**Background**

Small cable workshops solder USB-A plugs to data cable by hand. One person strips four fine cores, lines them up on the pads and makes four joints, and quality drifts over a shift. A specialist maker of cable-processing equipment wants a bench machine that takes loose plugs, strips the cores and solders plug and cable together. It will sell about 200 a year through dealers, as a middle-priced product.

**Goals**

- 400 finished cables an hour with one operator, who loads each cable by hand and starts the cycle with a foot pedal.
- Plugs are tipped in loose. Each must reach the joint with its pads up.
- Scrap is emptied no more than once in an eight-hour shift.
- Cutting edges and the soldering tip can be changed by the user with hand tools.

**Constraints**

- Plug: 26 mm long, with a shell 12 x 4.5 mm. A 7 mm tongue carries four pads at 2.4 mm pitch, 2.5 mm above the underside. Shell widths vary from 11.9 to 12.1 mm.
- Cable: 3.5 mm jacket, already cut back. Four cores of 0.9 mm with 0.4 mm conductors, to be bared for 4 mm.
- Solder: 0.8 mm flux-cored wire on 500 g reels.
- Supplies: 220 V, 300 W at most, and workshop air at 5 bar.
- Bench space: 1100 mm wide, 600 mm deep and 650 mm high, without the pedal. The bench carries 80 kg.
- One emergency stop removes air, drive power and heating.
- The maker is a sheet-metal and machining shop. It will not pay for moulding tools at this volume, and one fitter builds each machine.

## Design

**Nine seconds for a cable**

400 an hour is 9 s each, and that includes the operator's hands. A rotary table with three cable clamps would let him load while the machine solders. It also needs three clamps that all hit a 2.4 mm pad pitch, and air through a turning joint. I take one clamp on a carriage that runs from loading to stripping (58 mm) and on to soldering (101 mm more). Its strokes and those of the stations add up to 6.4 s, which leaves 2.6 s for loading.

The carriage runs on a 12 mm ball rail under the deck, driven by a toothed belt and a 42 mm stepper at 40 mm a turn. Returning 159 mm in 0.6 s at 0.4 m/s asks 2 m/s², or 1 N for half a kilogram. The motor gives 0.3 N m / 6.4 mm = 47 N. That is generous, but the same motor also feeds the solder, so a dealer stocks one type.

Only these two axes need intermediate positions. The other stations move between two stops, so I use air cylinders. Electric slides would add a driver and tuning for each.

**One plug at a time, pads up**

A magazine filled by hand would eat the 2.6 s, so the plugs come from a vibratory bowl, 246 mm across. On the deck its 256 mm base would take most of the 360 mm width and shake the soldering. It gets its own stand beside the machine, on rubber mounts.

Six spring-steel leaves, leaning 22 degrees on a radius of 82 mm, turn the twist into a hop. A twist of 0.35 degrees lifts the bowl 82 x tan 22 x 0.0061 = 0.2 mm, which at 50 Hz is 2 g. The leaves are 2.5 mm thick and waisted from 28 to 13 mm, so that they give edgewise and their ends don't work loose. I estimate a natural frequency of 53 Hz, still to be found on the machine; the bought controller covers 40 to 120 Hz.

Wipers, a narrow rail and a window are there to drop the plugs that don't lie crosswise with their pads up. If one in ten passes, the track must move 6.7 x 10 x 26 mm a minute, or 29 mm/s. The spiral's peak speed is about 210 mm/s, of which the plugs reach only a part, so this needs a trial.

The bowl's outlet swings 0.9 mm each way, so it ends 2 mm short of a fixed chute whose mouth is 2 mm wider on each side. At the chute's foot the column of plugs leans on the first one and pins it against a stop wall, and its own few grams may not free it. A small air-driven pad therefore presses it down 6 mm onto the track and bars the next.

A pusher then moves a row of three along by one. Three shells can differ by 0.6 mm in total length, so the pusher has 1.5 mm of overtravel, taken by a spring of 8 to 13 N. The leading plug enters a steel nest on an air slide table, which carries it 40 mm forward to the cores.

**Four cores, one stroke**

The operator presses the cores into a stainless comb with 0.8 mm slots at 2.4 mm pitch, and pushes them up to a gauge. Two toothed steel jaws hold the jacket. Hot stripping would add a second heated tool and fumes, so I cut.

One pair of O1 blades trims the ends, and a notched pair 4 mm away cuts the insulation. Shut, the notches leave 0.45 mm for a 0.4 mm conductor. Trimming four conductors takes about 4 x 0.126 mm² x 200 MPa = 100 N; the twin 16 mm cylinder gives 402 mm² x 0.5 MPa = 201 N. Two ball-guided pillars hold the blades to 0.05 mm of play.

The stripping head then draws back with 86 N. The jaws close with 11 N each, and their four 30 degree flanks hold 4 x 11 x 0.5 = 22 N. I expect stripping to need 12 to 20 N, so this is the tightest margin in the machine.

**Four joints under one tip**

A pointed tip making four joints in turn, at 0.6 s each and 0.3 s between them, would take 3.3 s in place of 0.6 and push the cycle to 9.1 s before loading. I use a bought tip with four teeth. A toothed finger holds the cores on the pads; its cylinder's end of stroke takes the 86 N, once the fitter has set the height on the rod's thread. The feeder lays 11 mm of solder across them from a stainless needle and later draws 2 mm back: 9 x 0.5 mm² = 4.5 mm³, about 1.1 mm³ a joint.

The iron's 25 mm cylinder could put 206 N on a plastic tongue. It works through a spring of 0.93 N/mm, compressed 6.2 mm at the pads: 5.8 N, plus about 3.4 N for the slide's weight. An air jet cleans the raised tip into a hooded tray.

**What 200 a year allows**

The shells of base and control box are 2 mm steel, laser cut, bent and welded. The deck is 10 mm 6061 plate, and most station parts are milled from 6061, so a new hole needs only a new program. Sliding bushes, sleeves and wire guides are turned brass.

The bowl's base wants mass to push against: about 2.5 litres of iron, or 18 kg. I have it sand cast with 1.5 degrees of draft and machine only its seats. The scrap funnel and drawer are printed in PA12, because a mould would never pay.

**Wires, tubes and the fitter's order**

Eight valves sit behind a rear hatch. Tubes drop to them through two 40 mm grommets, and the carriage's tubes and lead roll in a loop under the deck. The control box stands behind the stations, which saves width.

The fitter builds each station on the side and screws it to the deck. Plug track, slide table and iron column stand on dowels. The deck then goes onto the base with four screws. Most station screws come from below, so replacing a whole station means lifting the deck. Blades, tip and needle come off from outside with a few screws.

**Against the brief**

- 400 an hour: missed. 2.6 s is short for pressing in four cores, and any longer solder dwell comes out of it, as does opening and shutting the guard. The comb must lift off, with a second one to fill during the 6.4 s, and both must hit the pad pitch. I still have to work out how they seat on the carriage, where the waiting one is filled up to a gauge, and whether changing them fits into the 2.6 s.
- Pads up: missed. I expect about one plug in sixty to slip through wrong until the bowl's tooling is trimmed with real plugs. The sensor in the nest sees only that a plug is there, and a wrong one lies too near the hot tip to be picked out by hand. A second sensor must check the tongue's height on the bowl's narrow rail, where an air jet blows wrong plugs off, at first about seven an hour. I still have to work out how the sensor reads a rail that swings, and where the jet's valve goes, as all eight are taken.
- Scrap: met for the cuttings. About 14.5 mm³ a cable x 3200 is 46 cm³, in a drawer of 0.4 litres. How fast the small tray under the tip fills with solder is to be tested.
- User changes: met for blades and tip, with hex keys, as long as new blades are ground to the same thickness. Otherwise the play has to be set again with another shim.
- Plug and cable: the sizes fit. The plug's channel is 26.6 x 5 mm, the jaws grip from 2.5 to 4.5 mm, and the blades bare 4 mm. Grip during stripping is to be tested.
- Solder: met for a reel 70 mm across and 50 mm wide with a 20 mm bore, on a 19.5 mm spindle; the guides' 1.2 mm bores pass the 0.8 mm wire.
- Power: to be measured. 157 W at 24 V, 100 W for the bowl and supply losses make about 285 W, which leaves little for the bowl controller's own losses.
- Air: not shown to be enough. The forces above count on the full 5 bar, and at 4.5 bar the jaws hold only 20 N. The pressure at the gripper has to be measured under way, and a larger bore fitted if the jacket slips.
- Space: met without the guard, at about 925 x 540 x 555 mm with the iron raised. The guard must keep behind the deck's front edge and within the 95 mm left above. The mains plug at the rear has to fit in the remaining 60 mm, so I supply an angled one.
- Mass: about 60 kg by estimate without the guard, against the bench's 80 kg; to be weighed.
- Emergency stop: met. It vents the air, cuts the steppers and heater, and opens the bowl's contactor. Nothing else would hold the iron up once the air is gone, and its hot tip would sink. A spring round the top of its rod therefore lifts the raised iron with 8 N, against 1.8 N for the rod and 3.4 N for the slide. At the pads it has risen to 16 N, which the cylinder's 206 N easily overcomes; on the slide it would lighten the tip's press on the pads. The upper blades have no such spring in the model yet and may sink shut, so they must get one too.
- Price: not costed; parts and the fitter's hours have to be added up before release.

Two more weak spots are mine. The stations have no guard, and the blades close about 50 mm from the loading point, so safe loading is missed, and this needs a risk assessment before sale. They must get a guard that opens only for loading and leaves a slot for the cable to travel along, with a door switch that keeps carriage and stations still while it is open but leaves the heater on; the assessment then has to settle how far a finger can reach in. I still have to work out the door's path past the tubes and its share of the 2.6 s. The carriage also runs without an encoder, so a lost step shows only at the home sensor. The control must compare its step count there on every return, and stop the machine if it is off.

The model below still lacks the guard, the upper blades' spring, the tongue sensor with its jet and the second comb. I won't let anyone operate the machine without the first two, or release it for sale without all four.

design.py (build123d, millimetres) builds the pieces and their assembly, and ends with product, the parts list, where each made piece names the folder of its shop programs. Part 1 of 6:

FILE: design.py
"""Bench machine that feeds USB plugs from a vibratory bowl, strips a four-core cable and solders the two together."""

import functools
import itertools
import math

from build123d import *


UP, DOWN, LEFT, RIGHT, FRONT, BACK = (0, 0, 1), (0, 0, -1), (-1, 0, 0), (1, 0, 0), (0, -1, 0), (0, 1, 0)
CUT = Mode.SUBTRACT

# Metric threads: pitch, clearance hole, counterbore, ISO 4762 head
PITCH = {2: 0.4, 3: 0.5, 4: 0.7, 5: 0.8, 6: 1, 8: 1.25, 10: 1.5, 12: 1.75}
CLEAR = {3: 3.4, 4: 4.5, 5: 5.5, 6: 6.6, 8: 9, 10: 11, 12: 13.5}
SINK = {3: 6, 4: 7.6, 5: 9.5, 6: 11}
HEAD = {3: 5.5, 4: 7, 5: 8.5, 6: 10, 8: 13, 10: 16}
NUTS = {"ISO4032 M3": (3, 5.5, 2.4), "ISO4032 M4": (4, 7, 3.2), "ISO7040 M5": (5, 8, 4.7), "ISO4032 M8": (8, 13, 6.8), "ISO4032 M12": (12, 18, 10.8), "ISO4035 M5": (5, 8, 2.5),
        "ISO4035 M6": (6, 10, 3), "ISO4035 M8x1": (8, 13, 4), "ISO4035 M12x1.5": (12, 18, 6), "ISO4035 M16x1.5": (16, 24, 8)}
WASHERS = {5: (5.3, 10, 1), 10: (10.5, 20, 2)}
DOWEL_D, DOWEL_LENGTH, DOWEL_SET, DOWEL_PRESS, DOWEL_SLIP = 4, 16, 8, 3.98, 4.02
CLINCH = {4: (5.4, 7.9), 5: (6.4, 8.7)}  # self-clinching nuts: hole, body
CLINCH_STUD_D, CLINCH_STUD_LENGTH, TAG_T = 4, 10, 0.8
MAGNET_D, MAGNET_T, GLUE_PLAY = 6, 3, 0.1
LEAD_IN = 0.5
EDGE_BREAK = 0.3  # on the cut edges of plates and panels


def pair(half, middle=0):
    return (middle - half, middle + half)


def spots(*places):
    """Every combination of the given x, y and z values."""
    return list(itertools.product(*(p if isinstance(p, (tuple, list, range)) else (p,) for p in places)))


def polar(radius, angle, centre=(0, 0)):
    return (centre[0] + radius * math.cos(math.radians(angle)), centre[1] + radius * math.sin(math.radians(angle)))


# The work: a USB-A solder plug (shell 12 x 4.5, pads on a tongue) and a 3.5 cable with four cores of 28 AWG
PLUG_W, PLUG_T, PLUG_LENGTH, TONGUE_LENGTH, PAD_H = 12, 4.5, 26, 7, 2.5
CORE_PITCH, CORES, CORE_D, CONDUCTOR_D = 2.4, 4, 0.9, 0.4
CORE_XS = [CORE_PITCH * (k - (CORES - 1) / 2) for k in range(CORES)]
CHANNEL_W, CHANNEL_H = PLUG_LENGTH + 0.6, PLUG_T + 0.5

# Deck and stations
DECK_W, DECK_D, DECK_T, DECK_Z = 360, 530, 10, 180
LOAD_X, STRIP_X, SOLDER_X = 278, 220, 119
STRIP_Y, JOINT_Y, TRACK_Y = 57, 59, 108
CABLE_H, TRACK_H = 29, 25
SLOT_X, SLOT_Y = (72, 296), (14, 54)  # behind it, nothing fixed stands in the way of a soldered plug as the carriage brings it back
DECK_SCREWS = spots(pair(158, DECK_W / 2), (11, 388))
SIDE_HOLES, SIDE_HOLE_D = spots(323, (39, 114, 189)), 10
TUBE_WAYS, TUBE_WAY_D = [(56, 290), (250, 290)], 40
BOX_WAYS, BOX_WAY_D = spots(pair(70, DECK_W / 2), 450), 30

# Base box
WALL, BEND_R, COVER_T = 2, 2, 1.5
BASE_INSET, BASE_FLANGE, FOOT_H = 1, 30, 10
BASE_W, BASE_H = DECK_W - 2 * BASE_INSET, DECK_Z - DECK_T - FOOT_H
FLOOR_Z = FOOT_H + WALL
FEET = spots(pair(150, DECK_W / 2), (70, 500))
PANEL_W, PANEL_H, PANEL_Z = 326, 134, 86
PANEL_SCREWS = spots(pair(152), pair(54))
HATCH_W, HATCH_X, HATCH_SCREWS, HATCH_EARTH = 260, -45, spots(pair(120), pair(54)), (100, 35)
STOP_AT, STOP_D = (130, 110), 22.3  # emergency stop in the right wall
AIR_WAY, AIR_WAY_D = (235, 110), 16
BOWL_LEAD_WAY = (400, 110)
INLET_AT, INLET_CUT, PEDAL_AT, GLAND_D = (290, 90), (27.5, 47.5), (440, 150), 12.2
FOOT_SWITCH_AT, FOOT_SWITCH_SIZE = (425, 365), (62, 100, 32)
EARTH_AT, DECK_EARTH = (285, 500), (180, 412)

# Bought units on the floor of the base: middle, size, screws from the middle
SUPPLY_AT, SUPPLY_SIZE, SUPPLY_SCREWS = (200, 250), (194, 55, 26), spots(pair(103), 0)
DRIVERS_AT, DRIVER_SIZE, DRIVER_SCREWS = [(125, 150), (245, 150)], (74, 55, 21), spots(pair(42), 0)
CONTACTOR_AT, CONTACTOR_SIZE, CONTACTOR_SCREWS = (320, 455), (45, 58, 57), spots(0, pair(35))
MANIFOLD_AT, MANIFOLD_SIZE, MANIFOLD_SCREWS = (170, 455), (180, 58, 25), spots(pair(84), pair(20))
VALVES, VALVE_PITCH, VALVE_SIZE, VALVE_SCREWS, VALVE_PORTS = 8, 19, (18, 56, 27), [(-6, -15), (6, 15)], pair(7)
VALVE_XS = [VALVE_PITCH * (k - (VALVES - 1) / 2) for k in range(VALVES)]
DUMP_AT, DUMP_SIZE, DUMP_SCREWS = (32, 370), (22, 50, 34), spots(17, pair(17))
LUG_T, HOSE_FITTING, BRANCH_HALF, BRANCH_H = 2, 20, 5, 20

# Bowl controller in the right wall, with its knobs outside: IEC 61554 case 96 x 48
CONTROLLER_AT, CONTROLLER_BEZEL, CONTROLLER_CUT, CONTROLLER_DEPTH = (350, 75), (96, 48), (92, 45), 110

# Control box
BOX_W, BOX_D, BOX_H, BOX_Y, BOX_LIP = 350, 130, 308, 400, 20
LID_SCREWS, LEDGE_W = spots(pair(162), (30, 110)), 20
DOOR_SCREWS = spots(pair(166), (58, 250))
BOX_SCREWS, BOX_EARTH = spots(pair(130), (20, 110)), (105, 40)
SCREEN_AT, SCREEN_BEZEL, SCREEN_CUT, SCREEN_GLASS = (61, 245), (151, 96), (143, 86), (117, 72)
DIN_Z, DIN_LENGTH, DIN_W, DIN_H, DIN_STUDS = 110, 300, 35, 7.5, pair(142)  # EN 60715 top-hat rail
MODULES = {"PLC": (-65, 130, 90, 58), "Iron controller": (22, 40, 90, 58), "Safety relay": (56, 22.5, 99, 119), "Fibre amplifier": (76, 11, 72, 34), "Terminal block": (108, 48, 52, 40)}
BOARD_AT, BOARD_SIZE, BOARD_T, BOARD_HOLES, STANDOFF_H = (-85, 235), (130, 70), 1.6, spots(pair(60), pair(30)), 10
BOARD_VALVE_PLUGS, BOARD_SIGNAL_PLUG, BOARD_POWER_PLUG = spots(range(-49, 50, 14), 25), (0, -25), (45, -25)  # JST XH

# Filter-regulator
REGULATOR_AT, REGULATOR_NECK_D, REGULATOR_PLATE_T, REGULATOR_SCREWS = (-37, 152), 30, 3, spots(50, pair(9))

# MGN12H ball rails and NEMA 17 steppers
RAIL_W, RAIL_H, RAIL_PITCH, RAIL_SEAT = 12, 8, 25, 3.5
BLOCK_LENGTH, BLOCK_W, BLOCK_H, BLOCK_HOLES, BLOCK_TAP = 45, 27, 13, spots(pair(10), pair(10)), 3.5
MOTOR_W, MOTOR_LENGTH, MOTOR_PILOT_D, MOTOR_HOLES = 42, 40, 22, spots(pair(15.5), pair(15.5))
SHAFT_D, SHAFT_LENGTH, SHAFT_FLAT = 5, 24, 2
PORT_DEPTH, SWITCH_D, SWITCH_LENGTH, PISTON_T = 4.5, 4, 20, 10

# Carriage drive under the deck, in the deck's x and from the deck's underside
BEAM_X, BEAM_Y, BEAM_T, BEAM_H = (38, 327), 55, 10, 71
BEAM_SCREWS = (50, 150, 262, 312)
CARRIAGE_RAIL_AT, CARRIAGE_RAIL_LENGTH = (200, -18), 220
PULLEY_X, BELT_SPAN, BELT_Z, BELT_Y = 61, 255, -48, 47
PULLEY_D, BELT_W, BELT_T, BELT_PITCH, BELT_LEAD = 12.2, 6, 0.6, 2, 40
CARRIAGE_W, CARRIAGE_T, CARRIAGE_NECK, CARRIAGE_SUNK, OVERRUN = 46, 6, 24, 3, 2
END_STOP_D, END_STOP_LENGTH, END_STOP_Z = 10, 18, -33
END_STOP_XS = (SOLDER_X - OVERRUN - (CARRIAGE_W + END_STOP_D) / 2, LOAD_X + OVERRUN + (CARRIAGE_W + END_STOP_D) / 2)
HOME_AT = (290, -37)
CARRIAGE_Y = BEAM_Y - BLOCK_H - CARRIAGE_T
CARRIAGE_FOOT = BELT_Z - DECK_T + PULLEY_D / 2 + BELT_T
BELT_CLAMP_T, BELT_CLAMP_D, BELT_CLAMP_SCREWS = 6, 16, spots(pair(17), CARRIAGE_T / 2)

# Cable clamp: 10 mm bore parallel gripper
GRIPPER_SIZE, GRIPPER_H, GRIPPER_GUIDE_T, GRIPPER_SCREWS = (23, 16, 38), 11, 6, spots(pair(8), -7)
GRIPPER_PORT_Z = -31
FINGER_OPEN, FINGER_T, FINGER_TOP, JAW_STROKE, JAW_SCREW_Z = 9.6, 4, 15, 4, 10.5
JAW_T, JAW_REACH, JAW_APEX, JAW_VEE, JAW_FOOT = 3.8, 7.2, 3.2, 60, GRIPPER_GUIDE_T + 0.5  # the vees pass through each other and grip from 2.5 to 4.5 across
JAW_TEETH, JAW_TOOTH_W, JAW_TOOTH_PITCH, JAW_GRIP = 5, 1.2, 3.2, 3.2
JAW_GAP = 1  # the carriage plate is stepped back so far from the jaws
COMB_H, COMB_Y, COMB_RIB, COMB_SCREWS = 23, (0.5, 14), 6, spots(pair(8.5), 4.5)
COMB_LEDGE, COMB_TOP, COMB_ROOT, COMB_SLOT, COMB_MOUTH = 4.2, 8.5, CABLE_H - COMB_H - CORE_D / 2, CORE_D - 0.1, 0.8  # the slots nip the cores' insulation

# Core presser
PORTAL_AT, PORTAL_H, PORTAL_D, PORTAL_T, PORTAL_FOOT_H = (37, 31), 84, 28, 8, 8
PORTAL_FOOT_SCREWS, PORTAL_SCREW_YS = spots(-29, pair(7)), pair(7)
PRESSER_X, PRESSER_GUIDE_X, PRESSER_H, PRESSER_T, PRESSER_REAR, PRESSER_STROKE = 99, 28, 37, 8, 16, 12
PRESSER_PORTS, PRESSER_FLAT, PRESSER_NOSE = (7, 93), 9.5, 16
PRESSER_FINGER_SCREWS = spots(pair(5), 4.5)
GUIDE_D, BUSH_D, GUIDE_HEAD_D, GUIDE_STUD, GUIDE_RELIEF = 6, 10, 12, 7, 1.5
BUSH_SCREW_WAYS = (FRONT, RIGHT)

# Plug feed
TRACK_END, TRACK_LENGTH = SOLDER_X - PLUG_W / 2 - 0.4, 110
TRACK_SIDES, TRACK_COVER_SCREWS = (-CHANNEL_W / 2 - 5, CHANNEL_W / 2 + 10), spots((-13.5, -4.5), CHANNEL_W / 2 + 5)
TRACK_SCREWS, TRACK_DOWELS = spots((-72, -25), 0), spots((-88, -10), 0)
PUSHER_STROKE, QUEUE, PUSHER_OVERTRAVEL, PUSHER_FLOAT = 20, 3, 1.5, 3  # a spring takes up the overtravel, so that rows of 11.9 and of 12.1 both reach the nest's wall
QUEUE_X = SOLDER_X + PLUG_W / 2 - QUEUE * PLUG_W
PUSHER_X = QUEUE_X + PUSHER_OVERTRAVEL - PUSHER_STROKE
PUSHER_T, PUSHER_LIFT, PUSHER_PLAY, PUSHER_TAIL, PUSHER_BRIDGE, PUSHER_BAR_Y = 4, 0.1, 0.2, 66, 10, (-26.5, -18.5)
KEEPER_X, KEEPER_Y, KEEPER_H, KEEPER_SCREWS = (-TRACK_LENGTH, -43), -34.5, TRACK_H + PUSHER_T + 0.3, spots((-102, -50), -30.5)
# Escapement: the chute runs out level over the pusher, and its first plug stops at a wall. As the pusher goes back, a pad sets that plug down before it and bars the next
STOP_WALL_X, DROP_PLAY, LIP_H = QUEUE_X - 1, 0.8, TRACK_H + 6
LIP_X, DROP_X = STOP_WALL_X - PLUG_W - DROP_PLAY, STOP_WALL_X - PLUG_W / 2 + 0.2
DROP_PAD_D, DROP_PAD_T, DROP_PAD_H, DROP_STROKE = 10.5, 8, LIP_H + CHANNEL_H + 0.5, 7.2  # down, it nips the plug on the track by 0.2
PIN_CYLINDER_THREAD, PIN_CYLINDER_LENGTH, PIN_CYLINDER_STROKE, PIN_ROD_END = 14, 21, 10, 7
FEED_BLOCK_X, FEED_BLOCK_SCREWS = (-10, 12), spots((-2, 8), CHANNEL_W / 2 + 5)
FEED_BLOCK_H = DROP_PAD_H + DROP_PAD_T + PIN_CYLINDER_THREAD - TRACK_H - CHANNEL_H
PEN_AT, PEN_LENGTH, PEN_PORTS, PEN_FLAT, PEN_ROD_END, PEN_THREAD = (71, 72, 49), 67, (6, 61), 8, 31, 21
PEN_BRACKET_T, PEN_BRACKET_SCREWS = 8, spots(0, (-2.5, 5.5))
PUSHER_LUG_X, PUSHER_LUG_T, PUSHER_LUG_FOOT_H, PUSHER_LUG_SCREWS = 95.5, 3, 6.5, spots((-14, -5), TRACK_Y + sum(PUSHER_BAR_Y) / 2 - PEN_AT[1])
PUSHER_JOURNAL_D, PUSHER_SPRING = 7, dict(wire=0.9, outer=11, active_coils=4, free_length=17, fitted_length=12)  # 8 to 13 N
TABLE_AT, TABLE_SIZE, NEST_STROKE = (SOLDER_X + 10, 102), (32, 80, 20), 40  # 6 mm bore air slide table
TABLE_SCREWS, TABLE_HOLES, TABLE_PORTS = spots(0, (15, 65)), spots(pair(10), (36, 54)), spots(pair(9.5), TABLE_SIZE[1], 6)
TABLE_DOWELS, NEST_DOWELS, NEST_DOWEL_LENGTH, NEST_DOWEL_SET = spots(0, (7, 57)), spots(pair(10), 45), 12, 5
TABLE_BORE_Y, TABLE_PISTON_T, TABLE_GROOVE_X, TABLE_GROOVE_Z = 10, 5, -14.5, 9
TABLE_OBLONG = 5  # each face of the slide table has a round hole that places it and an oblong one that only aligns it
NEST_X, NEST_H, NEST_COVER_T, NEST_COVER_SCREWS = (-PLUG_W / 2, 24), 10, 3, spots(15, (2, 19))
NEST_FLOOR = TRACK_H - 0.2
PLUNGER_AT, PLUNGER_BITE, FIBRE_AT = (0, 2), 0.3, (0, 9.5)
TRAY_T, TRAY_HOOD, TRAY_MAGNETS = 0.8, 9, spots(pair(8), 3)
DROSS_TRAY_AT, DROSS_TRAY_SIZE = (95.5, 70), (31, 31, 17)

# Iron head: 25 mm bore compact cylinder on a column
COLUMN_AT, COLUMN_T, COLUMN_H = (159, 120), 15, 212
COLUMN_SCREWS, COLUMN_DOWELS = spots((-6, 19), COLUMN_T / 2), spots((2.5, 10.5), COLUMN_T / 2)
IRON_RAIL_H, IRON_RAIL_LENGTH = 130, 120
COMPACT_W, COMPACT_LENGTH, COMPACT_H, COMPACT_PORTS, COMPACT_SCREWS = 40, 85, 192, (16, 65), spots(pair(8), 7)
IRON_STROKE, IRON_LEFT, IRON_PISTON_Z, FLOAT, SLIDE_SUNK = 30, 5, 20, 4, (18, 5)
SLIDE_H, SLIDE_X, SLIDE_BLOCK_Z, SLIDE_ROOF, SLIDE_ARM_SCREWS = 147, (-24, 18), -25, 12, spots((-14, -1), -6.5)
SLEEVE_D, SLEEVE_FLANGE, FLOAT_SPRING = 8, 3, dict(wire=0.9, outer=13, active_coils=4, free_length=20, fitted_length=15)
LIFT_SPRING = dict(wire=1.2, outer=21, active_coils=10, free_length=112, fitted_length=56)  # holds up rod and slide without air, with 8 N when they are raised
ARM_H, ARM_DEPTH, ARM_T, CLAMP_HALF, CLAMP_GAP, CLAMP_T, CLAMP_SCREWS = 134, 30, 10, 16, 1, 11, spots(pair(11), (8.5, 21.5))
HANDLE_D, HEATER_D, HEATER_FLAT, TIP_H, TIP_D, TIP_LENGTH, TIP_BORE, TIP_SCREW_Z = 13, 5, 2, 31.5, 9, 33, 18, 27
LINER_BRACKET_SCREWS, LINER_EYE, LINER_EYE_W, LINER_D = spots(20, (150, 163)), (31, 156), 5, 2
LINER_NIP = 0.1  # a set screw holds each end of the 2 x 1 liner, and leaves the wire free

# Solder nozzle and air jet
POST_AT, POST_SIZE, POST_SET_BACK, POST_UNDERCUT_H = (178.5, 71), (25, 14, 142), 20, 36  # its foot stands back for the soldered plug to pass
POST_SCREWS = spots(pair(7), POST_SET_BACK)
NEEDLE_AT, NEEDLE_D, NEEDLE_WALL, NEEDLE_SET, NOZZLE_LENGTH, NOZZLE_SCREW_Z = (SOLDER_X + 10, 31.1), 2, 0.4, 7.5, 11, 5.5
NOZZLE_BORE, NOZZLE_LINER_Z = NEEDLE_D + 0.1, 9
NEEDLE_PATH = [3, (15, 8, 0), 3 + NEEDLE_SET]
SOLDER_TUBE_D, SOLDER_TUBE_WALL, SOLDER_TUBE_PATH = 6, 1, [5, (32, 15, 0), 10, (58, 75, 0), 17.5]
TUBE_CLAMP_H, TUBE_CLAMP_PIVOT, TUBE_CLAMP_SIDE = 13, 8, 7
BLOW_D, BLOW_WALL, BLOW_H, BLOW_Y, BLOW_SET = 5, 1.5, 88, -3, 10
BLOW_PATH = [17, (34, 10, 0), 15.5, (74, 10, -113), 8.5]  # blows steeply down over the raised tip into the dross tray

# Stripper: 16 mm bore twin-rod cylinder on a sliding C-frame
STRIP_STROKE, BLADE_STROKE = 30, 10  # drawn back, the head lets a soldered plug pass
STRIP_RAIL_Y, STRIP_RAIL_LENGTH, STRIP_BLOCK_Y = 100, 95, 76
BLADE_W, BLADE_T, BLADE_BACK, BLADE_HOLES, SPACER_T, BLADE_PLAY = 36, 1, 6, pair(14), 3, 0.05
BLADE_POCKET_W, BLADE_POCKET_R = BLADE_W + 0.03, 3  # cheeks in base and holder place the blades sideways
BLADE_BEVEL, BLADE_CLAMP_T, SHIM_T, NOTCH_DEPTH, NOTCH_LAND = 30, 4, 0.5, 1.3, 0.2
STRIP_LENGTH = BLADE_T + SPACER_T
STRIP_HALF, STRIP_BASE_T, STRIP_BASE_REAR, STRIP_BASE_SUNK, BLADE_STOPS, BLADE_STOP_LENGTH = 27, 10, 100, 3, spots(pair(11), 19), 35
PILLARS, PILLAR_D, PILLAR_LENGTH, PILLAR_BUSH_D, PILLAR_BUSH_LENGTH = spots(pair(20), 18), 5, 60, 10, 28  # preloaded ball guides
GAUGE_Y, GAUGE_HALF, GAUGE_SCREWS = 6.5, 8, spots(STRIP_HALF, (24, 42), STRIP_BASE_T / 2)
MEETING_H = CABLE_H - 1.2  # the blades meet below the cores, so that these slide in over the lower ones
LOWER_BLADE_H = BLOCK_H + STRIP_BASE_T / 2
UPPER_BLADE_H = 2 * MEETING_H - LOWER_BLADE_H + BLADE_STROKE
BLADE_REACH, NOTCH_HALF = MEETING_H - LOWER_BLADE_H, (CORE_PITCH - NOTCH_LAND) / 2
STRIP_ROOT = round(BLADE_REACH - (CONDUCTOR_D + 0.05) / 2 * math.hypot(NOTCH_HALF, NOTCH_DEPTH) / NOTCH_HALF, 2)  # shut, two notches leave 0.05 more than the conductor
STRIP_EDGE, ANVIL_EDGE, TRIM_EDGE = STRIP_ROOT + NOTCH_DEPTH, BLADE_REACH - 0.2, BLADE_REACH + 0.8
TWIN_SIZE, TWIN_Y, TWIN_H, TWIN_RODS, TWIN_PORTS, TWIN_BORE_Z = (54, 21, 73), 4.5, 101, pair(12), (22, 66), 42
TWIN_SCREWS, TWIN_GAP, TWIN_PLATE_T, TWIN_PLATE_HOLES = [(-21.5, 34), (21.5, 34), (0, 18)], 3, 10, spots(pair(5), 0)
HOLDER_H, HOLDER_SUNK, HOLDER_REAR = TWIN_H - TWIN_GAP - TWIN_PLATE_T, 11, 25
UPRIGHT_T, UPRIGHT_H, UPRIGHT_SCREWS, UPRIGHT_DOWELS = 12, 137, pair(18), pair(8)
UPRIGHT_Y = HOLDER_REAR + 1 + UPRIGHT_T / 2
PULL_Y, PULL_BRACKET_T, PULL_BRACKET_SCREWS = 157, 8, spots(pair(4.5), -4)
PULL_W, PULL_LENGTH, PULL_SCREWS, PULL_PORTS = 29, STRIP_STROKE + 26, [(-10, 10), (10, -10)], (7.5, STRIP_STROKE + 18.5)  # 16 mm bore compact cylinder

# Slugs and trimmed ends fall through the deck into a drawer in the right wall
SCRAP_W, SCRAP_Y, SCRAP_WALL = 30, (60, 104), 1.6
DRAWER_AT, DRAWER_LENGTH, DRAWER_W, DRAWER_H, DRAWER_PLAY, DRAWER_FRONT_T, DRAWER_MAGNET = (85, 22), 162, 54, 54, 0.5, 5, (0, 60)

# Solder feeder and reel
FEEDER_AT, FEEDER_T, FEEDER_POST_Y, FEEDER_POST_SCREWS = (175, 215, 110), 6, 31, (-12, 4)
ROLLER_D, ROLLER_LENGTH, ROLLER_LIFT, ROLLER_SCREW_Z, ROLLER_KNURL = 14, 15, 1, 3.5, 8
WIRE_D, WIRE_Z, IDLER_D, FEEDER_HALF, GUIDE_SEAT_D = 0.8, 12, 10, 36, 5
WIRE_GUIDE_HEAD_H, LINER_SEAT_D = 6, LINER_D + 0.3
WIRE_Y, IDLER_Y = (ROLLER_D + WIRE_D) / 2, (ROLLER_D + IDLER_D) / 2 + WIRE_D - 0.3  # the wire lifts the lever off its stop, and is pinched with 20 N
SOLDER_SHOT, SOLDER_RETRACT = 11, 2
LEVER_AT, LEVER_W, LEVER_T, LEVER_LIFT, LEVER_PIN_D, LEVER_OPEN = (-23, 20), 10, 8, 1, 5, 5
LEVER_SPRING_X, LEVER_SPRING_Y, LEVER_SPRING = 20, 21, dict(wire=0.6, outer=4.8, active_coils=6, free_length=15, fitted_length=12)
REEL_AT, REEL_LEAN, REEL_D, WINDING_D, REEL_W, REEL_BORE = (97, 250, 81), 18, 70, 58, 50, 20
REEL_BRACKET_T, REEL_BRACKET_SCREWS, SPINDLE_COLLAR = 3, spots(39, pair(9)), 3

# Stand
STAND_AT, STAND_TURN, STAND_Z, STAND_T = (-310, 234), -3, 160, 6
STAND_X, STAND_Y = (-220, 148), (-158, 184)
LEGS, LEG_LENGTH, LEG_FOOT_H, LEG_FOOT_FLOOR = spots(pair(122), pair(131)), 200, 26, 12
LEAD_CLIP_AT, LEAD_D = (60, 160), 6  # holds the bowl's lead on the plate

# Bowl drive
BOWL_AT = (-326, 250)
MOUNTS, MOUNT_H = [polar(100, -62 + 120 * k) for k in range(3)], 30
DRIVE_D, DRIVE_H, PLINTH_H, DRIVE_DRAFT = 256, 40, 51, 1.5
DRIVE_COVER_R, DRIVE_COVER_T, DRIVE_COVER_H, DRIVE_COVER_SEAM = 117, 1, 158, 76
PLINTH_D = 2 * (DRIVE_COVER_R - DRIVE_COVER_T) - 0.4
DRIVE_COVER_SCREWS, DRIVE_COVER_SCREW_Z, GLAND_ANGLE, GLAND_Z = (46, 106, 166), 6, -77, 87
BANK_ANGLES, BANK_R, BANK_H, LEAF_LEAN = (30, 150, 270), 82, 136, 22
LEAF_W, LEAF_LENGTH, LEAF_T, LEAVES, LEAF_SEAT, LEAF_SPACER_T, LEAF_CLAMP_T = 28, 130, 2.5, 2, 22, 1, 4
LEAF_WAIST, LEAF_WAIST_R = 13, 120  # the waist lets a leaf give edgewise as the bowl twists, so that its ends don't turn in their seats
LEAF_STACK = LEAVES * LEAF_T + (LEAVES - 1) * LEAF_SPACER_T
LEAF_HOLE, LEAF_BOLTS = (LEAF_LENGTH - LEAF_SEAT) / 2, pair(7)
SPRING_BLOCK_SCREWS, SPRING_BLOCK_GRIP = spots(pair(9), -23), 19
CARRIER_D, CARRIER_T, BOWL_PIN, DRIVE_EARTH = 216, 15, polar(45, 30), polar(92, -50)
ARMATURE_SIZE, ARMATURE_SCREWS, MAGNET_GAP, MAGNET_H, MAGNET_FOOT_T = (66, 32, 16), spots(pair(22), 0), 1.2, 61, 6
MAGNET_STUDS, STUD_LENGTH, STUD_SET = spots(pair(42), pair(26)), 90, 14
BOWL_SWING = 0.35
DRIVE_Z = STAND_Z + MOUNT_H
CARRIER_Z = DRIVE_Z + PLINTH_H + BANK_H

# Bowl, from its floor; angles run anticlockwise from +x
BOWL_R, BOWL_T, BOWL_FLOOR_T, BOWL_H, BOWL_SEAM, RIM_TILT = 123, 2, 3, 89, 100, (-3.2, 0.5, 0)
BOWL_Z = CARRIER_Z + CARRIER_T + BOWL_FLOOR_T
SEAM_GAP, WELD_GAP = 0.4, 0.15
HUB_D, HUB_H, CONE_R, CONE_FLAT_R, CONE_H, CONE_T = 58, 32, 96, 36, 10, 1  # the cone is welded to hub and floor, and braces the floor
HUB_RELIEF_D, HUB_RELIEF_H = 46, 1  # the hub presses on its rim only, where friction has the longest arm
SPIRAL_W, SPIRAL_PITCH, SPIRAL_TURN = 20, 31, 798
SPIRAL_R = BOWL_R - BOWL_T - WELD_GAP - SPIRAL_W / 2
SHELF_Z = SPIRAL_PITCH * SPIRAL_TURN / 360 - BOWL_T
EXIT_ANGLES, RETURN_ANGLES, RETURN_H = (0, 58), (255, 279), 18
GUARD_AT, GUARD_R, GUARD_ANGLES, GUARD_H = (56, 54), 84.5, (-36, 65), 16
SHELF_TOP = SHELF_Z + BOWL_T
FENCE_R, FENCE_H, OUTER_ANGLES, OUTER_W, OUTER_CANT, OUTER_PITCH = 165, 8, (55, 202), 35, 5, -8  # about the bowl's axis, and canted so that the plugs keep to the fence
FLOW_STEP = 0.2  # each wall begins so far behind the one before it
SORTED_HALF, SORTED_DROP, SORTED_ANGLES = CHANNEL_W / 2 + 0.1, 6.5, (OUTER_ANGLES[1], 270)
SORTED_AT = polar((FENCE_R + FLOW_STEP - SORTED_HALF - BOWL_AT[1] + TRACK_Y) / (1 + math.sin(math.radians(SORTED_ANGLES[0]))), SORTED_ANGLES[0])  # tangent to the outer track and to the outlet
SORTED_R = BOWL_AT[1] + SORTED_AT[1] - TRACK_Y
PAN_AT, PAN_R, PAN_ANGLES, PAN_H, PAN_END_H, PAN_END_ANGLE = (-41, -24), 147, (85, 272), 52, 40, -80
CANTED_RIB_ANGLE, RIB_ANGLES, RIB_LENGTH, RIB_H = 140, (208, 292), 44, 18

# Sorting, trimmed on trial with real plugs. The height wiper sweeps stacked and upright plugs off the spiral, and the tip of the turning screw swings lengthwise ones round.
# The tongue wiper lets only a low tongue stay at the fence; it pushes other crosswise plugs in until their weight leaves the selector rail.
# What still lies lengthwise drops through the window in the sorted track. What falls goes round the pan and back into the bowl
HEIGHT_WIPER_ANGLE, HEIGHT_WIPER_TURN, HEIGHT_WIPER_GAP = -38, 35, PLUG_T + 0.8
TURNING_ANGLE, TURNING_H, TURNING_REACH = 165, 3.5, 2.5
SELECTOR_ANGLE, SELECTOR_W = 190, 16
TONGUE_WIPER_ANGLE, TONGUE_WIPER_TURN, TONGUE_WIPER_GAP = 192, 20, PAD_H + 0.7
WINDOW_ANGLES, WINDOW_LEDGE = (216, 240, 252), 3.5
INNER_GUIDE_W, INNER_GUIDE_FLARE, INNER_GUIDE_LEAD = 5, 4, 10
DEFLECTOR_FROM, DEFLECTOR_TO = polar(93, 11), polar(127, OUTER_ANGLES[0] - 0.5)

# Outlet track and chute
TRACK_T, TRACK_COVER_W, TRACK_COVER_T = 1.5, 16, 2.5
SPINE_T, SPINE_DEPTH = 4, 6  # the rear rail carries the chute
OUTLET_SLOPE, OUTLET_LENGTH, OUTLET_SEAM, OUTLET_LUG, FENCE_LUG_ANGLE, COVER_LEAD, CHUTE_GAP = 7, 167, 0.3, 128, 8, 32, 2
OUTLET_MOUTH = SORTED_HALF + FLOW_STEP  # the outlet narrows from here to the channel's width
OUTLET_TAPER = math.degrees(math.atan2(OUTLET_MOUTH - CHANNEL_W / 2, OUTLET_LENGTH))
CHUTE_FLARE, CHUTE_FLARE_LENGTH, CHUTE_STEP, COVER_FLARE = 2, 30, 0.8, 8  # the outlet's end swings 0.9 each way, and finds the chute's mouth wider on all four sides
CHUTE_SLOPE, CHUTE_R, CHUTE_LEAD, CHUTE_LENGTH = 54, 100, 11, 225.2
CHUTE_FOOT_R, COVER_EASE = 50, 5  # the cover takes a wider bend at the foot, which leaves room for the straight plugs
CHUTE_LUG, CHUTE_LUG_ANGLE, CHUTE_SENSOR, CHUTE_EAR_HOLES = -113, 14, -218, [(-42, -8), (-22, -8)]
CHUTE_REAR_LUG = -76
LUG_W, LUG_D, LUG_H, LUG_SCREW_Y = 12, 14, TRACK_T + CHANNEL_H + TRACK_COVER_T, -7
BEAM_HALF, SENSOR_BRACKET_W = 28, 20
CHUTE_POST_X, CHUTE_POST_T, CHUTE_POST_SUNK, CHUTE_POST_SCREWS = 13.5, 8, 4.4, spots(pair(5.5), 16)
RAIL_Y, SPINE_Y = CHANNEL_W / 2 + TRACK_T, CHANNEL_W / 2 + SPINE_T


# Features that many pieces share

def facing(at, way, across=None):
    """A place whose z points along way."""
    return Location(Plane(at, x_dir=across or (BACK if abs(Vector(way).X) > 0.9 else Vector(RIGHT) - Vector(way) * Vector(way).X), z_dir=way))


def carried(place, points):
    return [tuple((place * Pos(*p)).position) for p in points]


def level(points, z):
    return [(x, y, z) for x, y in points]


def upright(points, y):
    return [(x, y, z) for x, z in points]


def shifted(points, by):
    return [(u + by[0], v + by[1]) for u, v in points]


def block(x, y, z, mode=Mode.ADD):
    with Locations((sum(x) / 2, sum(y) / 2, sum(z) / 2)):
        Box(abs(x[1] - x[0]), abs(y[1] - y[0]), abs(z[1] - z[0]), mode=mode)


def boss(points, way, d, length, mode=Mode.ADD):
    with Locations(*[facing(p, way) for p in points]):
        Cylinder(d / 2, length, align=(Align.CENTER, Align.CENTER, Align.MIN), mode=mode)


def drill(points, into, d, depth):
    boss(points, into, d, depth, CUT)


def tap(points, into, m, depth, through=False):
    drill(points, into, m, depth)
    if not through:
        drill(points, into, m - PITCH[m], depth + 2 * PITCH[m])


def counterbore(points, into, m, depth, sunk):
    drill(points, into, CLEAR[m], depth)
    drill(points, into, SINK[m], sunk)


def lead_in(points, into, d):
    with Locations(*[facing(p, into) for p in points]):
        Cone(d / 2 + LEAD_IN, d / 2, LEAD_IN, align=(Align.CENTER, Align.CENTER, Align.MIN), mode=CUT)


def dowel_seat(points, into):
    drill(points, into, DOWEL_PRESS, DOWEL_SET + 1)
    lead_in(points, into, DOWEL_PRESS)


def dowel_hole(points, into, d, depth):
    drill(points, into, d, depth)
    lead_in(points, into, d)


def outline(corners):
    """A sketch through corners (u, v) or (u, v, radius)."""
    with BuildSketch() as sketch:
        Polygon(*[c[:2] for c in corners], align=None)
        for u, v, radius in [c for c in corners if len(c) > 2 and c[2]]:
            fillet(sketch.vertices().sort_by_distance((u, v, 0))[0], radius)
    return sketch.sketch


def rectangle(u, v, radius=0):
    return outline([(u[0], v[0], radius), (u[1], v[0], radius), (u[1], v[1], radius), (u[0], v[1], radius)])


def slot(at, length, width, turn=0):
    with BuildSketch() as sketch:
        with Locations(at):
            SlotOverall(length, width, rotation=turn)
    return sketch.sketch


def hexagon(flats):
    return outline([polar(flats / math.sqrt(3), 60 * k) for k in range(6)])


def sector(inner, outer, angles, centre=(0, 0)):
    with BuildSketch() as sketch:
        with BuildLine():
            rims = [CenterArc(centre, r, angles[0], angles[1] - angles[0]) for r in (inner, outer)]
            Line(rims[0] @ 0, rims[1] @ 0)
            Line(rims[0] @ 1, rims[1] @ 1)
        make_face()
    return sketch.sketch


def folded(middle, t, radius):
    """The section of a sheet that is bent at each inner point of its middle line."""
    points = [Vector(*p) for p in middle]
    normals = [Vector(UP).cross(b - a).normalized() for a, b in zip(points, points[1:])]
    sides = {1: [], -1: []}
    for p, before, after in zip(points, normals[:1] + normals, normals + normals[-1:]):
        turn = before.cross(after).Z
        for side, corners in sides.items():
            corner = p + (before + after) * (side * t / 2 / (1 + before.dot(after)))
            corners.append((corner.X, corner.Y, 0 if abs(turn) < 1e-9 else radius + t * (turn * side < 0)))
    return outline(sides[-1] + sides[1][::-1])


def prism(sketch, axis, span, mode=Mode.ADD):
    """Extrudes a sketch in (y, z), (x, z) or (x, y) along the remaining axis."""
    plane, start = {"x": (Plane.YZ, span[0]), "y": (Plane.XZ, -span[1]), "z": (Plane.XY, span[0])}[axis]
    extrude(plane.offset(start) * sketch, span[1] - span[0], dir=plane.z_dir, mode=mode)


def turned(profile, mode=Mode.ADD):
    """Revolves corners (diameter, z) about z."""
    revolve(Plane.XZ * outline([(c[0] / 2, *c[1:]) for c in profile]), Axis.Z, mode=mode)


def bent_line(steps):
    """A line from the origin along x: straights, and (angle, radius, turn) bends. They go toward y until a turn about the line swings them round."""
    with BuildLine() as line:
        end, heading, toward = Vector(0, 0, 0), Vector(RIGHT), Vector(BACK)
        for step in steps:
            if isinstance(step, tuple):
                angle, radius, turn = step
                toward = toward.rotate(Axis((0, 0, 0), heading), turn)
                swung = [toward.rotate(Axis((0, 0, 0), heading.cross(toward)), angle * share) for share in (0, 0.5, 1)]
                run = ThreePointArc(*(end + (toward - spoke) * radius for spoke in swung))
                toward = swung[-1]
            else:
                run = Line(end, end + heading * step)
            end, heading = run @ 1, run % 1
    return line.wire()


def end_of(steps):
    """The place at the end of a line that is bent in one plane, with x along it."""
    return Pos(bent_line(steps) @ 1) * Rot(0, 0, sum(step[0] for step in steps if isinstance(step, tuple)))


def rail_holes(length):
    count = length // RAIL_PITCH + 1
    return [RAIL_PITCH * (k - (count - 1) / 2) for k in range(count)]


# Where the stations and links stand

DECK = Pos(0, 0, DECK_Z)
BOX = DECK * Pos(DECK_W / 2, BOX_Y, 0)
DIN = BOX * facing((0, BOX_D - WALL, DIN_Z), FRONT)
BOARD = BOX * facing((BOARD_AT[0], BOX_D - STANDOFF_H, BOARD_AT[1]), FRONT)
PANEL = facing((DECK_W / 2, BASE_INSET, PANEL_Z), FRONT)
HATCH = facing((DECK_W / 2 + HATCH_X, DECK_D - BASE_INSET + COVER_T, PANEL_Z), FRONT)
DOOR = BOX * facing((0, COVER_T, 0), FRONT)
REGULATOR = DECK * Pos(*REGULATOR_AT, 0)
MANIFOLD = Pos(*MANIFOLD_AT, FLOOR_Z)
CONTROLLER = facing((DECK_W - BASE_INSET, *CONTROLLER_AT), RIGHT)
BEAM = DECK * Pos(0, BEAM_Y, -DECK_T)
CARRIAGE_RAIL = BEAM * facing((CARRIAGE_RAIL_AT[0], 0, CARRIAGE_RAIL_AT[1]), FRONT)
CARRIAGE_MOTOR = BEAM * facing((PULLEY_X, BEAM_T, BELT_Z), FRONT)
BELT = BEAM * facing((PULLEY_X, BELT_Y - BEAM_Y, BELT_Z), FRONT)
CARRIAGE = DECK * Pos(LOAD_X, CARRIAGE_Y, 0)
GRIPPER = CARRIAGE * Pos(0, -GRIPPER_SIZE[1] / 2, GRIPPER_H)
FINGERS = [GRIPPER * Rot(0, 0, turn) * Pos(FINGER_OPEN, 0, 0) for turn in (180, 0)]
COMB = CARRIAGE * Pos(0, 0, COMB_H)
PORTAL = DECK * Pos(*PORTAL_AT, 0)
PORTAL_TOP = DECK * Pos(PRESSER_X, PORTAL_AT[1], PORTAL_H)
PRESSER_CYLINDER = PORTAL_TOP * Pos(0, 0, PORTAL_T)
PRESSER = DECK * Pos(PRESSER_X, PORTAL_AT[1], PRESSER_H)
PRESSER_FINGER = PRESSER * Pos(SOLDER_X - PRESSER_X, PRESSER_REAR, 0)
TRACK = DECK * Pos(TRACK_END, TRACK_Y, 0)
PUSHER = DECK * Pos(PUSHER_X, TRACK_Y, TRACK_H + PUSHER_LIFT)
FEED_BLOCK = DECK * Pos(DROP_X, TRACK_Y, TRACK_H + CHANNEL_H)
PIN_CYLINDER = DECK * Pos(DROP_X, TRACK_Y, DROP_PAD_H + DROP_PAD_T)
PEN = DECK * facing(PEN_AT, LEFT, BACK)
PEN_BRACKET = DECK * Pos(PEN_AT[0] + PEN_BRACKET_T / 2, PEN_AT[1], 0)
PUSHER_LUG = DECK * Pos(PUSHER_LUG_X, PEN_AT[1], TRACK_H + PUSHER_LIFT + PUSHER_T)
PUSHER_SLEEVE = DECK * facing((PUSHER_LUG_X, *PEN_AT[1:]), LEFT)
TABLE = DECK * Pos(*TABLE_AT, 0)
NEST = DECK * Pos(SOLDER_X, TRACK_Y, TABLE_SIZE[2])
COLUMN = DECK * Pos(*COLUMN_AT, 0)
IRON_RAIL = COLUMN * facing((0, 0, IRON_RAIL_H), FRONT, UP)
COMPACT = COLUMN * Pos(0, -COMPACT_W / 2, COMPACT_H)
LIFT_CAP = COMPACT * Pos(0, 0, COMPACT_LENGTH + LIFT_SPRING["fitted_length"])
SLIDE = COLUMN * Pos(0, -COMPACT_W / 2, SLIDE_H)
ARM = DECK * Pos(SOLDER_X, JOINT_Y, ARM_H)
TIP = DECK * Pos(SOLDER_X, JOINT_Y, TIP_H)
POST = DECK * Pos(*POST_AT, 0)
NEEDLE = DECK * Pos(NEEDLE_AT[0], JOINT_Y, NEEDLE_AT[1]) * Rot(90, 0, 0)
NOZZLE = NEEDLE * end_of(NEEDLE_PATH) * facing((-NEEDLE_SET, 0, 0), RIGHT)
SOLDER_TUBE = NEEDLE * end_of(NEEDLE_PATH) * Pos(NOZZLE_LENGTH - NEEDLE_SET, 0, 0)
TUBE_TOP = SOLDER_TUBE * end_of(SOLDER_TUBE_PATH) * facing((0, 0, 0), RIGHT, FRONT)
TUBE_CLAMP = TUBE_TOP * Pos(0, 0, -TUBE_CLAMP_H)
BLOW_TUBE = POST * Pos(BLOW_SET - POST_SIZE[0] / 2, BLOW_Y, BLOW_H) * Rot(0, 0, 180)
STRIPPER = DECK * Pos(STRIP_X, STRIP_Y, 0)
STRIP_RAIL = STRIPPER * facing((0, STRIP_RAIL_Y, 0), UP, BACK)
STRIP_BASE = STRIPPER * Pos(0, 0, BLOCK_H)
UPRIGHT = STRIP_BASE * Pos(0, UPRIGHT_Y, STRIP_BASE_T)
TWIN = STRIPPER * Pos(0, TWIN_Y, TWIN_H)
HOLDER = STRIPPER * Pos(0, BLADE_PLAY, HOLDER_H)
LOWER_BLADES = STRIPPER * facing((0, 0, LOWER_BLADE_H), FRONT)
UPPER_BLADES = STRIPPER * facing((0, BLADE_PLAY, UPPER_BLADE_H), BACK)
PULL_BRACKET = STRIPPER * Pos(0, PULL_Y, 0)
PULL = PULL_BRACKET * Pos(0, 0, LOWER_BLADE_H)
DRAWER = Pos(DECK_W - BASE_INSET, *DRAWER_AT)
DROSS_TRAY = DECK * Pos(*DROSS_TRAY_AT)
FEEDER = DECK * Pos(*FEEDER_AT)
FEEDER_POST = DECK * Pos(FEEDER_AT[0], FEEDER_AT[1] + FEEDER_POST_Y, 0)
LEVER = FEEDER * Pos(*LEVER_AT, LEVER_LIFT)
IDLER = FEEDER * Pos(0, IDLER_Y, WIRE_Z - 2)
WIRE_GUIDES = [FEEDER * facing((side * FEEDER_HALF, WIRE_Y, WIRE_Z), (side, 0, 0), UP) for side in (-1, 1)]
REEL_BRACKET = DECK * Pos(*REEL_AT[:2], 0)
SPINDLE = DECK * Pos(*REEL_AT) * Rot(0, -REEL_LEAN, 0)
STAND = Pos(*STAND_AT, 0) * Rot(0, 0, STAND_TURN)
LEAD_CLIP = STAND * Pos(*LEAD_CLIP_AT, STAND_Z)
DRIVE = Pos(*BOWL_AT, DRIVE_Z)
DRIVE_COVER = DRIVE * Pos(0, 0, DRIVE_H)
BANKS = [DRIVE * Rot(0, 0, angle) * Pos(BANK_R, 0, PLINTH_H + BANK_H / 2) for angle in BANK_ANGLES]
LEAF_SEATS = [bank * Rot(flip, 0, 0) * Rot(LEAF_LEAN, 0, 0) * facing((0, -LEAF_STACK / 2, -LEAF_HOLE), BACK) for flip in (0, 180) for bank in BANKS]
SPRING_BLOCKS = [bank * Rot(flip, 0, 0) * Pos(0, 0, -BANK_H / 2) for flip in (0, 180) for bank in BANKS]
CARRIER = Pos(*BOWL_AT, CARRIER_Z)
MAGNET = CARRIER * Pos(0, 0, -ARMATURE_SIZE[2] - MAGNET_GAP - MAGNET_H)
BOWL = Pos(*BOWL_AT, BOWL_Z)
OUTER = BOWL * Rot(0, 0, OUTER_ANGLES[0]) * Pos(0, 0, SHELF_TOP - 0.1 - OUTER_W * math.tan(math.radians(OUTER_CANT)))  # on the track, at the fence
SORTED = BOWL * Pos(*SORTED_AT, SHELF_TOP - SORTED_DROP)
OUTLET = SORTED * Pos(OUTLET_SEAM, -SORTED_R, -0.1) * Rot(0, OUTLET_SLOPE, 0)
OUTLET_RAILS = [OUTLET * Pos(0, side * OUTLET_MOUTH) * Rot(0, 0, -side * OUTLET_TAPER) for side in (-1, 1)]
CHUTE_TURN = CHUTE_SLOPE - OUTLET_SLOPE


def on_chute_bend(angle):
    """The place on the chute's floor that lies so many degrees above its straight."""
    return Pos(-CHUTE_LENGTH, 0, -CHUTE_R) * Rot(0, -angle, 0) * Pos(0, 0, CHUTE_R)


CHUTE_MOUTH = on_chute_bend(CHUTE_TURN) * Pos(-CHUTE_LEAD, 0, 0)
CHUTE = OUTLET * Pos(OUTLET_LENGTH + CHUTE_GAP, 0, -CHUTE_STEP) * CHUTE_MOUTH.inverse()
CHUTE_FOOT = (CHUTE.position.Z - DECK_Z - LIP_H - CHUTE_FOOT_R * (1 - math.cos(math.radians(CHUTE_SLOPE)))) / math.sin(math.radians(CHUTE_SLOPE))  # where the straight ends
CHUTE_RUN_OUT = LIP_X - (CHUTE * Pos(CHUTE_FOOT, 0, CHUTE_FOOT_R)).position.X

CHUTE_POST = DECK * Pos(CHUTE_POST_X, TRACK_Y + TRACK_SIDES[1], 0)
FENCE_LUG = OUTLET * Pos(-OUTLET_SEAM, SORTED_R) * Rot(0, 0, -FENCE_LUG_ANGLE) * Pos(0, RAIL_Y - SORTED_R - SORTED_HALF - BOWL_T - 0.1)
LUGS = [place * Pos(0, -RAIL_Y, -TRACK_T) for place in [FENCE_LUG, OUTLET_RAILS[0] * Pos(OUTLET_LUG, CHANNEL_W / 2), CHUTE * on_chute_bend(CHUTE_LUG_ANGLE), CHUTE * Pos(CHUTE_LUG, 0, 0)]]
LUGS += [CHUTE * Pos(CHUTE_REAR_LUG, SPINE_Y, -TRACK_T) * Rot(0, 0, 180)]
CHUTE_EYE = CHUTE * Pos(CHUTE_SENSOR, 0, CHANNEL_H / 2)


def seen_from(place, other, points):
    """Points of the piece at other, in the coordinates of the piece at place."""
    return carried(place.inverse() * other, points)


# Screws that come up through the deck into each station: place, holes, thread
UNDER_DECK = {"Track screw": (TRACK, TRACK_SCREWS, 5), "Pen bracket screw": (PEN_BRACKET, PEN_BRACKET_SCREWS, 4), "Table screw": (TABLE, TABLE_SCREWS, 4),
              "Column screw": (COLUMN, COLUMN_SCREWS, 5), "Post screw": (POST, POST_SCREWS, 5), "Pull bracket screw": (PULL_BRACKET, PULL_BRACKET_SCREWS, 4),
              "Feeder foot screw": (FEEDER_POST, spots(FEEDER_POST_SCREWS, 0), 5), "Box screw": (BOX, BOX_SCREWS, 5)}


# Base and control box

def floor_screws():
    units = [(SUPPLY_AT, SUPPLY_SCREWS), (CONTACTOR_AT, CONTACTOR_SCREWS), (DUMP_AT, DUMP_SCREWS), *((at, DRIVER_SCREWS) for at in DRIVERS_AT)]
    return [hole for at, holes in units for hole in shifted(holes, at)]


def floor_nuts():
    return floor_screws() + shifted(MANIFOLD_SCREWS, MANIFOLD_AT) + [EARTH_AT]


def make_base_tub():
    left, right, top = BASE_INSET + WALL / 2, DECK_W - BASE_INSET - WALL / 2, BASE_H - WALL / 2
    lips = (BASE_INSET + BASE_FLANGE, DECK_W - BASE_INSET - BASE_FLANGE)
    with BuildPart() as tub:
        section = folded([(lips[0], top), (left, top), (left, WALL / 2), (right, WALL / 2), (right, top), (lips[1], top)], WALL, BEND_R)
        prism(section, "y", (BASE_INSET + WALL, DECK_D - BASE_INSET - WALL))
        drill(level(DECK_SCREWS, BASE_H), DOWN, CLINCH[5][0], WALL)
        drill(level(FEET + floor_nuts(), 0), UP, CLINCH[4][0], WALL)
        drill([(DECK_W - BASE_INSET, STOP_AT[0], STOP_AT[1] - FOOT_H)], LEFT, STOP_D, WALL)
        drill([(DECK_W - BASE_INSET, PEDAL_AT[0], PEDAL_AT[1] - FOOT_H)], LEFT, GLAND_D, WALL)
        drill([(BASE_INSET, AIR_WAY[0], AIR_WAY[1] - FOOT_H)], RIGHT, AIR_WAY_D, WALL)
        drill([(BASE_INSET, BOWL_LEAD_WAY[0], BOWL_LEAD_WAY[1] - FOOT_H)], RIGHT, GLAND_D, WALL)
        prism(rectangle(pair(DRAWER_W / 2 + DRAWER_PLAY, DRAWER_AT[0]), pair(DRAWER_H / 2 + DRAWER_PLAY, DRAWER_AT[1] + DRAWER_H / 2 - FOOT_H), 1), "x", pair(WALL, right), CUT)
        prism(rectangle(*(pair(size / 2, middle) for size, middle in zip(CONTROLLER_CUT, (CONTROLLER_AT[0], CONTROLLER_AT[1] - FOOT_H)))), "x", pair(WALL, right), CUT)
    return tub.part


def make_base_front():
    window, middle = (280, 96), PANEL_Z - FOOT_H
    with BuildPart() as front:
        prism(rectangle(pair(BASE_W / 2), (0, BASE_H), BEND_R + WALL), "z", (0, WALL))
        prism(rectangle(pair(window[0] / 2), pair(window[1] / 2, middle), 6), "z", (0, WALL), CUT)
        drill(level(shifted(PANEL_SCREWS, (0, middle)), 0), UP, CLINCH[4][0], WALL)
    return front.part


def make_base_rear():
    window, middle = (220, 110), (HATCH_X, PANEL_Z - FOOT_H)
    inlet = (INLET_AT[0] - DECK_W / 2, INLET_AT[1] - FOOT_H)
    with BuildPart() as rear:
        prism(rectangle(pair(BASE_W / 2), (0, BASE_H), BEND_R + WALL), "z", (0, WALL))
        prism(rectangle(pair(INLET_CUT[0] / 2, inlet[0]), pair(INLET_CUT[1] / 2, inlet[1])), "z", (0, WALL), CUT)  # IEC C14 inlet module
        prism(rectangle(pair(window[0] / 2, middle[0]), pair(window[1] / 2, middle[1]), 6), "z", (0, WALL), CUT)
        drill(level(shifted(HATCH_SCREWS, middle), 0), UP, CLINCH[4][0], WALL)
    return rear.part


def make_rear_hatch():  # the valves lie just behind it
    vents, vent_size = range(-40, 69, 12), (70, 4)
    with BuildPart() as hatch:
        prism(rectangle(pair(HATCH_W / 2), pair(PANEL_H / 2), 2), "z", (0, COVER_T))
        drill(level(HATCH_SCREWS, 0), UP, CLEAR[4], COVER_T)
        drill(level([HATCH_EARTH], 0), UP, CLINCH_STUD_D, COVER_T)
        for x in vents:
            prism(slot((x, 0), *vent_size, 90), "z", (0, COVER_T), CUT)
    return hatch.part


def make_front_panel():
    with BuildPart() as panel:
        prism(rectangle(pair(PANEL_W / 2), pair(PANEL_H / 2), 2), "z", (0, COVER_T))
        drill(level(PANEL_SCREWS, 0), UP, CLEAR[4], COVER_T)
    return panel.part


def make_deck():
    slot_corner = 4.5
    on_deck = lambda place, holes: seen_from(DECK, place, level(holes, 0))
    with BuildPart() as deck:
        prism(rectangle((0, DECK_W), (0, DECK_D), 2), "z", (-DECK_T, 0))
        prism(rectangle(SLOT_X, SLOT_Y, slot_corner), "z", (-DECK_T, 0), CUT)
        counterbore(level(DECK_SCREWS, 0) + spots(BEAM_SCREWS, BEAM_Y + BEAM_T / 2, 0), DOWN, 5, DECK_T, 5.5)
        for holes, d in ((SIDE_HOLES, SIDE_HOLE_D), (TUBE_WAYS, TUBE_WAY_D), (BOX_WAYS, BOX_WAY_D)):
            drill(level(holes, 0), DOWN, d, DECK_T)
        for place, holes, m in UNDER_DECK.values():
            drill(on_deck(place, holes), DOWN, CLEAR[m], DECK_T)
        dowel_hole(on_deck(COLUMN, COLUMN_DOWELS) + on_deck(TRACK, TRACK_DOWELS), DOWN, DOWEL_SLIP, DECK_T)
        dowel_hole(on_deck(TABLE, TABLE_DOWELS), DOWN, DOWEL_PRESS, DECK_T)
        drill(on_deck(DROSS_TRAY, TRAY_MAGNETS), DOWN, MAGNET_D + GLUE_PLAY, MAGNET_T)
        prism(rectangle(pair(SCRAP_W / 2, STRIP_X), SCRAP_Y, 0.5), "z", (-DECK_T, 0), CUT)
        tap(level([DECK_EARTH], 0), DOWN, 4, DECK_T, through=True)
        tap(on_deck(STRIP_RAIL, spots(rail_holes(STRIP_RAIL_LENGTH), 0)), DOWN, 3, DECK_T, through=True)
        for place, holes in ((PORTAL, PORTAL_FOOT_SCREWS), (REGULATOR, REGULATOR_SCREWS), (REEL_BRACKET, REEL_BRACKET_SCREWS)):
            tap(on_deck(place, holes), DOWN, 4, DECK_T, through=True)
    return deck.part


def make_box_shell():
    side, front, back = BOX_W / 2 - WALL / 2, COVER_T + WALL / 2, BOX_D - WALL / 2
    lip = BOX_W / 2 - BOX_LIP
    with BuildPart() as shell:
        prism(folded([(-lip, front), (-side, front), (-side, back), (side, back), (side, front), (lip, front)], WALL, BEND_R), "z", (WALL, BOX_H - WALL))
        drill(upright(DOOR_SCREWS, COVER_T), BACK, CLINCH[4][0], WALL)
        drill(upright([*spots(DIN_STUDS, DIN_Z), BOX_EARTH], BOX_D), FRONT, CLINCH_STUD_D, WALL)
        drill(upright(shifted(BOARD_HOLES, BOARD_AT), BOX_D), FRONT, 4.2, WALL)  # for M3 clinch standoffs
    return shell.part


def make_box_top():
    with BuildPart() as top:
        prism(rectangle(pair(BOX_W / 2), (COVER_T, BOX_D), BEND_R + WALL), "z", (0, WALL))
        drill(level(LID_SCREWS, 0), UP, CLEAR[4], WALL)
    return top.part


def make_box_ledge():  # carries the lid's nuts
    (_, front), (x, rear) = LID_SCREWS[0], LID_SCREWS[-1]
    half, edge = (rear - front) / 2, BOX_W / 2 - WALL - x
    with BuildPart() as ledge:
        prism(rectangle((edge - LEDGE_W, edge), pair(half + 10), 1), "z", (-WALL, 0))
        drill(spots(0, pair(half), 0), DOWN, CLINCH[4][0], WALL)
    return ledge.part
